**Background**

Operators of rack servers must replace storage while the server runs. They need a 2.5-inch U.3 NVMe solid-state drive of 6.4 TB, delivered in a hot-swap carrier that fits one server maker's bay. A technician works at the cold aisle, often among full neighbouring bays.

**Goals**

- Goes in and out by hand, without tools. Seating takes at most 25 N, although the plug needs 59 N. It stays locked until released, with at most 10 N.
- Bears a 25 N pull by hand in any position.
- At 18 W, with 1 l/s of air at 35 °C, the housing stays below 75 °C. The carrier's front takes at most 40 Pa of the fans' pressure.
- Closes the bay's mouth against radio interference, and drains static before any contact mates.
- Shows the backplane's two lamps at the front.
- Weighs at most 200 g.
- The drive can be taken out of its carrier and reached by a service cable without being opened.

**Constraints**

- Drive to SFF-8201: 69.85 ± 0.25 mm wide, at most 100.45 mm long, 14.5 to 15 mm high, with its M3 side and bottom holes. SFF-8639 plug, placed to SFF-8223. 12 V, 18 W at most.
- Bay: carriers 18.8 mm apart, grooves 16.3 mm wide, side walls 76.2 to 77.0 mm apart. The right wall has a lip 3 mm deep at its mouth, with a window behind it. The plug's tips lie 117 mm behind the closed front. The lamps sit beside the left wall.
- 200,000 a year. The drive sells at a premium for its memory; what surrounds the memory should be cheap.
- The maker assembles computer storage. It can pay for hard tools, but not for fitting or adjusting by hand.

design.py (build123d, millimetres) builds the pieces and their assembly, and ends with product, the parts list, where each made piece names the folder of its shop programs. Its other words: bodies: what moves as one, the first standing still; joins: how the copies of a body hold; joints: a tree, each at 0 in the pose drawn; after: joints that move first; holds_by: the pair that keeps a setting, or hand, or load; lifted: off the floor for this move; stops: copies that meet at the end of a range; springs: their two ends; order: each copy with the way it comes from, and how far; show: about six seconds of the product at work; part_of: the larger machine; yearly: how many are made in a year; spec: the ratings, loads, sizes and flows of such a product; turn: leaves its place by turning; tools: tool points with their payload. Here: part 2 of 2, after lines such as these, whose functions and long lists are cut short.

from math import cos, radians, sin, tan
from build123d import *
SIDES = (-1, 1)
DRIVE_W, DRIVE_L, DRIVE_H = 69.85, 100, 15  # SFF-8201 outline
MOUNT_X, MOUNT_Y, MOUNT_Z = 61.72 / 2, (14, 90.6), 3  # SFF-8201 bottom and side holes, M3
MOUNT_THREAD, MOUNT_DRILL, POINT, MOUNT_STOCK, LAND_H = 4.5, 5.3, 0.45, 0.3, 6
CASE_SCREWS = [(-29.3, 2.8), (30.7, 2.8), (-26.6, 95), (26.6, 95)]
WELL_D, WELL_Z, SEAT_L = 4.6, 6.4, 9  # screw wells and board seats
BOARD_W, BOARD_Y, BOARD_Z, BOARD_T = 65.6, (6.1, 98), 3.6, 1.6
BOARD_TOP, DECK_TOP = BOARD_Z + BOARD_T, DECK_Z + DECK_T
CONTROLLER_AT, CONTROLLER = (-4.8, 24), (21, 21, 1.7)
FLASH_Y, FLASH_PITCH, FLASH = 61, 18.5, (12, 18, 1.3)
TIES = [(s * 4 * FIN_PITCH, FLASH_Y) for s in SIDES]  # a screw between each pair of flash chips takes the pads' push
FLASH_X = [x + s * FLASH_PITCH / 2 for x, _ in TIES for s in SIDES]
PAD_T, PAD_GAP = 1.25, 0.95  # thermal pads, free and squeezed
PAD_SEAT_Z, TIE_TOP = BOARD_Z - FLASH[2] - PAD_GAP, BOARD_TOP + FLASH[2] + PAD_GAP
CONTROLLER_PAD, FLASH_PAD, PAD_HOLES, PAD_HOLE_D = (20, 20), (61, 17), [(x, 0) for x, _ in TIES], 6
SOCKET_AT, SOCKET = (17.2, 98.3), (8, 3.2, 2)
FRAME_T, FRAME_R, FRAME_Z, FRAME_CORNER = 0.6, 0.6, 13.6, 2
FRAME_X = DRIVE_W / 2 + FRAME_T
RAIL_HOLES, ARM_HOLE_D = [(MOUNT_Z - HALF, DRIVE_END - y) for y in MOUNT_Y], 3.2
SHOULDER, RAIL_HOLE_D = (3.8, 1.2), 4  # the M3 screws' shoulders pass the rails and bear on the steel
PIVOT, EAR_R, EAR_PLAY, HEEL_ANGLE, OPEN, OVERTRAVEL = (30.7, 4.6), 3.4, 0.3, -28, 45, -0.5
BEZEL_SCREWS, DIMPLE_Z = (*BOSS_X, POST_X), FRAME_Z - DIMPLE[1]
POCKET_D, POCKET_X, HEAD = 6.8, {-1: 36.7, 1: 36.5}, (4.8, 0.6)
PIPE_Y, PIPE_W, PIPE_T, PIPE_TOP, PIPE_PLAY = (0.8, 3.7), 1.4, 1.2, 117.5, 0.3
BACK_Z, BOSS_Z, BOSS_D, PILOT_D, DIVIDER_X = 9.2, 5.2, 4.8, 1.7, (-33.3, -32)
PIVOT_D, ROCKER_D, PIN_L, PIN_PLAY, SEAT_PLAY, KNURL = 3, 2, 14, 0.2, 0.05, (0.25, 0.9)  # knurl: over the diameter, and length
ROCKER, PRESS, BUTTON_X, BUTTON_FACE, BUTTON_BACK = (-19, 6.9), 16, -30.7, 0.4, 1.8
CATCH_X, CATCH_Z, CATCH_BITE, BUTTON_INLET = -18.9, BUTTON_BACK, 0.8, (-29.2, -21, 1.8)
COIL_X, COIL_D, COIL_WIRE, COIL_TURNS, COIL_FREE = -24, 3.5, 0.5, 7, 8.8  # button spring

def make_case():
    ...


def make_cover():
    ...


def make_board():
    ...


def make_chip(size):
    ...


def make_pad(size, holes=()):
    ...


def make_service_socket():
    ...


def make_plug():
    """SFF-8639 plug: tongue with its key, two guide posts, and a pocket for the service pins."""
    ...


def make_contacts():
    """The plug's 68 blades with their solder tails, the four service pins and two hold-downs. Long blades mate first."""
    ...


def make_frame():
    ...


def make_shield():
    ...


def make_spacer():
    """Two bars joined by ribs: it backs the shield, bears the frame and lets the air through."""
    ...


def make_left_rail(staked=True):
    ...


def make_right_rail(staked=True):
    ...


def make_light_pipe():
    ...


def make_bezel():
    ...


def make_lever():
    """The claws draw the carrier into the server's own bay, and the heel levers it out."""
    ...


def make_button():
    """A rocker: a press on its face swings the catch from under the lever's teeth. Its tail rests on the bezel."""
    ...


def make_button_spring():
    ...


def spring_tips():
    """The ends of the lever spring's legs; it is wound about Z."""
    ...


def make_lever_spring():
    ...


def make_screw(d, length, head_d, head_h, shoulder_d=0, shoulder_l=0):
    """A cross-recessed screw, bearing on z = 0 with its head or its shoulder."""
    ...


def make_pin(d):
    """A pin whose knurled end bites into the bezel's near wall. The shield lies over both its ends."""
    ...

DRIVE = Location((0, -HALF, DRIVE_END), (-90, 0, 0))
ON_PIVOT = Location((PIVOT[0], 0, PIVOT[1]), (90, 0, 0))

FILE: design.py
if __name__ == "__main__":
    flash, flash_pad, pipe = make_chip(FLASH), make_pad(FLASH_PAD, PAD_HOLES), make_light_pipe()
    case_screw, bezel_screw = make_screw(2, 6, 4, 1.6), make_screw(2.2, 7, 4, 0.8)
    drive_screw = make_screw(3, 4, *HEAD, *SHOULDER)  # the front pair is black
    rear, front = ([Location((s * FRAME_X, y, z), (0, 90 * s, 0)) for s in SIDES] for y, z in RAIL_HOLES)
    assembly = Compound(children=[
        DRIVE * make_case(),  # Case-1
        DRIVE * make_cover(),  # Cover-1
        DRIVE * Pos(0, 0, BOARD_Z) * make_board(),  # Board-1
        DRIVE * make_plug(),  # Host plug-1
        DRIVE * make_contacts(),  # Plug contacts-1
        DRIVE * Pos(*SOCKET_AT, BOARD_Z - SOCKET[2]) * make_service_socket(),  # Service socket-1
        DRIVE * Pos(*CONTROLLER_AT, BOARD_TOP) * make_chip(CONTROLLER),  # Controller-1
        *[DRIVE * Pos(x, FLASH_Y, z) * flash for z in (BOARD_TOP, BOARD_Z - FLASH[2]) for x in FLASH_X],  # Flash
        DRIVE * Pos(*CONTROLLER_AT, BOARD_TOP + CONTROLLER[2] + PAD_GAP - PAD_T) * make_pad(CONTROLLER_PAD),  # Controller thermal pad-1
        *[DRIVE * Pos(0, FLASH_Y, z) * flash_pad for z in (TIE_TOP - PAD_T, PAD_SEAT_Z)],  # Flash thermal pad
        *[DRIVE * Pos(x, y, z) * case_screw for places, z in ((CASE_SCREWS, WELL_Z), (TIES, DECK_TOP)) for x, y in places],  # Case screw
        Location() * make_frame(),  # Frame-1
        Location() * make_left_rail(),  # Left rail-1
        Location() * make_right_rail(),  # Right rail-1
        *[Pos(0, y, 0) * pipe for y in PIPE_Y],  # Light pipe
        *[place * drive_screw for place in rear],  # Rear screw
        *[place * drive_screw for place in front],  # Front screw
        Location() * make_spacer(),  # Spacer-1
        Location() * make_shield(),  # EMI shield-1
        Location() * make_bezel(),  # Bezel-1
        *[Pos(x, 0, z + FRAME_T) * bezel_screw for x, z in zip(BEZEL_SCREWS, (DIMPLE_Z, DIMPLE_Z, FRAME_Z))],  # Bezel screw
        Location() * make_lever(),  # Lever-1
        ON_PIVOT * make_lever_spring(),  # Lever spring-1
        Location() * make_button(),  # Button-1
        Pos(COIL_X, 0, BUTTON_BACK) * make_button_spring(),  # Button spring-1
        Location((PIVOT[0], PIN_L / 2, PIVOT[1]), (90, 0, 0)) * make_pin(PIVOT_D),  # Lever pin-1
        Location((ROCKER[0], PIN_L / 2, ROCKER[1]), (90, 0, 0)) * make_pin(ROCKER_D),  # Button pin-1
    ])


def copies(name, count):
    return [f"{name}-{i + 1}" for i in range(count)]


def made(folder, material, finish, **more):
    return {"folder": folder, "material": material, "finish": finish, **more}


def screw(name, finish, d, pitch, length):
    return {"bought": name, "material": "steel", "finish": finish, "threads": [{"male": True, "d": d, "pitch": pitch, "from": [0, 0, 0], "to": [0, 0, -length]}]}


def put(names, way, travel):
    return {"put": [names] if isinstance(names, str) else names, "from": way, "travel": travel}


UP, DOWN, NEAR, FAR, LEFT, RIGHT = [0, 0, 1], [0, 0, -1], [0, -1, 0], [0, 1, 0], [-1, 0, 0], [1, 0, 0]
PLUG = "SFF-8639 plug, 68 contacts, 4 service pins and 2 hold-downs, 1.5 A a power contact"
FLASHES = copies("Flash", 8)
LEVER_LEG, BEZEL_LEG = (list((ON_PIVOT * Pos(tip)).position) for tip in spring_tips())

product = {
    "name": "2.5-inch U.3 NVMe SSD in a hot-swap carrier",
    "yearly": 200000,
    "part_of": "rack server",  # in use it lies in a bay, which guides the rails and takes the claws and the heel
    "pieces": {
        "Case": made("case", "aluminium A380", "aluminium", threads=[
            {"male": False, "d": 3, "pitch": 0.5, "from": [s * DRIVE_W / 2, y, MOUNT_Z], "to": [s * (DRIVE_W / 2 - MOUNT_THREAD), y, MOUNT_Z]} for s in SIDES for y in MOUNT_Y]),
        "Cover": made("cover", "aluminium A380", "#1c1c1c paint"),
        "Board": made("board", "FR4", "black"),  # the buses to flash and DRAM are left out
        # The pads are of ceramic-filled silicone, 3 W/m K, with adhesive on one face
        "Controller thermal pad": made("controller_pad", "silicone", "grey silicone"),
        "Flash thermal pad": made("flash_pad", "silicone", "grey silicone"),
        "Frame": made("frame", "stainless steel 304", "stainless steel"),
        "Left rail": made("left_rail", "PC-ABS V0", "black plastic", set=True),
        "Right rail": made("right_rail", "PC-ABS V0", "black plastic", set=True),
        "Light pipe": made("light_pipe", "PC", "clear"),
        "Spacer": made("spacer", "PC-ABS V0", "black plastic"),
        "EMI shield": made("emi_shield", "stainless spring steel 301", "stainless steel", flexible=True),
        "Bezel": made("bezel", "PC-ABS V0", "#1e1e1e plastic"),
        "Lever": made("lever", "PC V0", "#1e1e1e plastic"),
        "Button": made("button", "PC V0", "#1e1e1e plastic"),
        "Lever spring": made("lever_spring", "stainless spring steel 301", "stainless steel"),
        "Button spring": made("button_spring", "stainless spring steel 301", "stainless steel"),
        # Plug and contacts are one bought unit, drawn as two pieces
        "Host plug": {"bought": PLUG, "material": "LCP V0", "finish": "#262626 plastic", "grams": 2},
        "Plug contacts": {"bought": PLUG, "material": "phosphor bronze", "finish": "gold", "grams": 0.2},
        "Service socket": {"bought": "service socket, 6 ways at 1 mm, 3.3 V", "material": "LCP V0", "finish": "black plastic", "grams": 0.2},
        "Controller": {"bought": "NVMe controller chip, BGA 21 x 21, 0.8 V 6 W", "material": "epoxy", "finish": "black plastic", "grams": 2.5},
        "Flash": {"bought": "TLC flash chip 1 TB, BGA 12 x 18, 3.3 V 0.9 W", "material": "epoxy", "finish": "black plastic", "grams": 0.7},
        "Case screw": {"bought": "ISO7045 M2x6"},  # with a locking patch
        # The M3 screws clamp steel on aluminium, at 0.45 N m.
        "Rear screw": screw("low-head shoulder screw M3x4 with locking patch", "nickel", 3, 0.5, 4),
        "Front screw": screw("low-head shoulder screw M3x4 with locking patch, black", "blackened steel", 3, 0.5, 4),
        "Bezel screw": screw("low-head thread-forming screw for plastics 2.2x7", "blackened steel", 2.2, -0.8, 7),
        "Lever pin": {"bought": "knurled pin 3x14", "material": "stainless steel 303", "finish": "blackened steel"},
        "Button pin": {"bought": "knurled pin 2x14", "material": "stainless steel 303", "finish": "blackened steel"},
    },
    "bodies": {"carrier": ["Frame-1"], "lever": ["Lever-1"], "button": ["Button-1"]},
    "joins": [*[[part, "Board-1", "solder"] for part in ("Host plug-1", "Plug contacts-1", "Service socket-1", "Controller-1", *FLASHES)],
              ["Controller thermal pad-1", "Case-1", "glue"], ["Flash thermal pad-1", "Case-1", "glue"], ["Flash thermal pad-2", "Cover-1", "glue"],
              ["Left rail-1", "Frame-1", "stake"], ["Right rail-1", "Frame-1", "stake"], ["Lever pin-1", "Bezel-1", "press"], ["Button pin-1", "Bezel-1", "press"]],
    "joints": [
        {"name": "release", "type": "hinge", "on": "carrier", "moves": "button", "at": [ROCKER[0], 0, ROCKER[1]], "axis": FAR, "range": [0, PRESS]},
        {"name": "eject", "type": "hinge", "on": "carrier", "moves": "lever", "at": [PIVOT[0], 0, PIVOT[1]], "axis": NEAR, "range": [OVERTRAVEL, OPEN],
         "after": {"release": PRESS}, "holds_by": ["Lever-1", "Button-1"], "lifted": True}],
    "stops": [{"joint": "release", "at": at, "between": ["Button-1", "Bezel-1"]} for at in (0, PRESS)]
    + [{"joint": "eject", "at": at, "between": ["Lever-1", "Bezel-1"]} for at in (OVERTRAVEL, OPEN)],

    "springs": [{"copy": "Button spring-1", "from": ["button", [COIL_X, 0, BUTTON_BACK]], "to": ["carrier", [COIL_X, 0, BACK_Z]]},
                {"copy": "Lever spring-1", "from": ["lever", LEVER_LEG], "to": ["carrier", BEZEL_LEG]}],
    "order": [
        {"group": "board", "steps": [{"put": ["Board-1"]}, put(["Controller-1", *FLASHES[:4]], FAR, 10), put([*FLASHES[4:], "Service socket-1"], NEAR, 10),
                                     put(["Host plug-1", "Plug contacts-1"], UP, 15)]},
        {"group": "cover", "steps": [{"put": ["Cover-1"]}, put("Flash thermal pad-2", FAR, 10)]},
        {"group": "drive", "steps": [{"put": ["Case-1"]}, put(["Controller thermal pad-1", "Flash thermal pad-1"], NEAR, 20), put("@board", NEAR, 20),
                                     put("@cover", NEAR, 15), put(copies("Case screw", 6), FAR, 25)]},
        {"group": "frame", "steps": [{"put": ["Left rail-1"]}, put(copies("Light pipe", 2), RIGHT, 10), put("Frame-1", RIGHT, 10), put("Right rail-1", RIGHT, 10)]},
        {"put": ["Bezel-1"]},
        put("Button spring-1", DOWN, 15), put("Button-1", DOWN, 15), put("Button pin-1", NEAR, 20),
        put("Lever spring-1", DOWN, 15),
        {"put": ["Lever-1"], "turn": {"at": [CATCH_X, 0, CATCH_Z], "axis": FAR, "angle": 4}, "path": [[1.5, 0, 0], [0, 0, -15]]}, put("Lever pin-1", NEAR, 20),
        put("EMI shield-1", UP, 15), put("Spacer-1", UP, 15), put("@frame", UP, 20), put(copies("Bezel screw", 3), UP, 120), put("@drive", FAR, 25),
        put(["Rear screw-1", "Front screw-1"], LEFT, 15), put(["Rear screw-2", "Front screw-2"], RIGHT, 15)],
    "show": [{"move": {"release": PRESS}, "seconds": 0.8}, {"move": {"eject": OPEN}, "seconds": 1.2}, {"move": {"release": 0}, "seconds": 0.8},
             {"move": {"eject": 4}, "seconds": 1.6}, {"move": {"release": PRESS}, "seconds": 0.4}, {"move": {"eject": 0}, "seconds": 0.4},
             {"move": {"release": 0}, "seconds": 0.5}],
    "spec": {
        "mates": [["Case-1", "drive 2.5"]],
        "swap": {"pull": DOWN, "grip": "Lever-1", "release": "release", "tools": False},
        "air": {"in": DOWN, "watts": 18, "rise": 15},
        "loads": [{"on": "Host plug-1", "newtons": 59, "way": DOWN}, {"joint": "eject", "newtons": 25}],
        "volts": 12, "watts": 18, "grams": 180,
    },
}
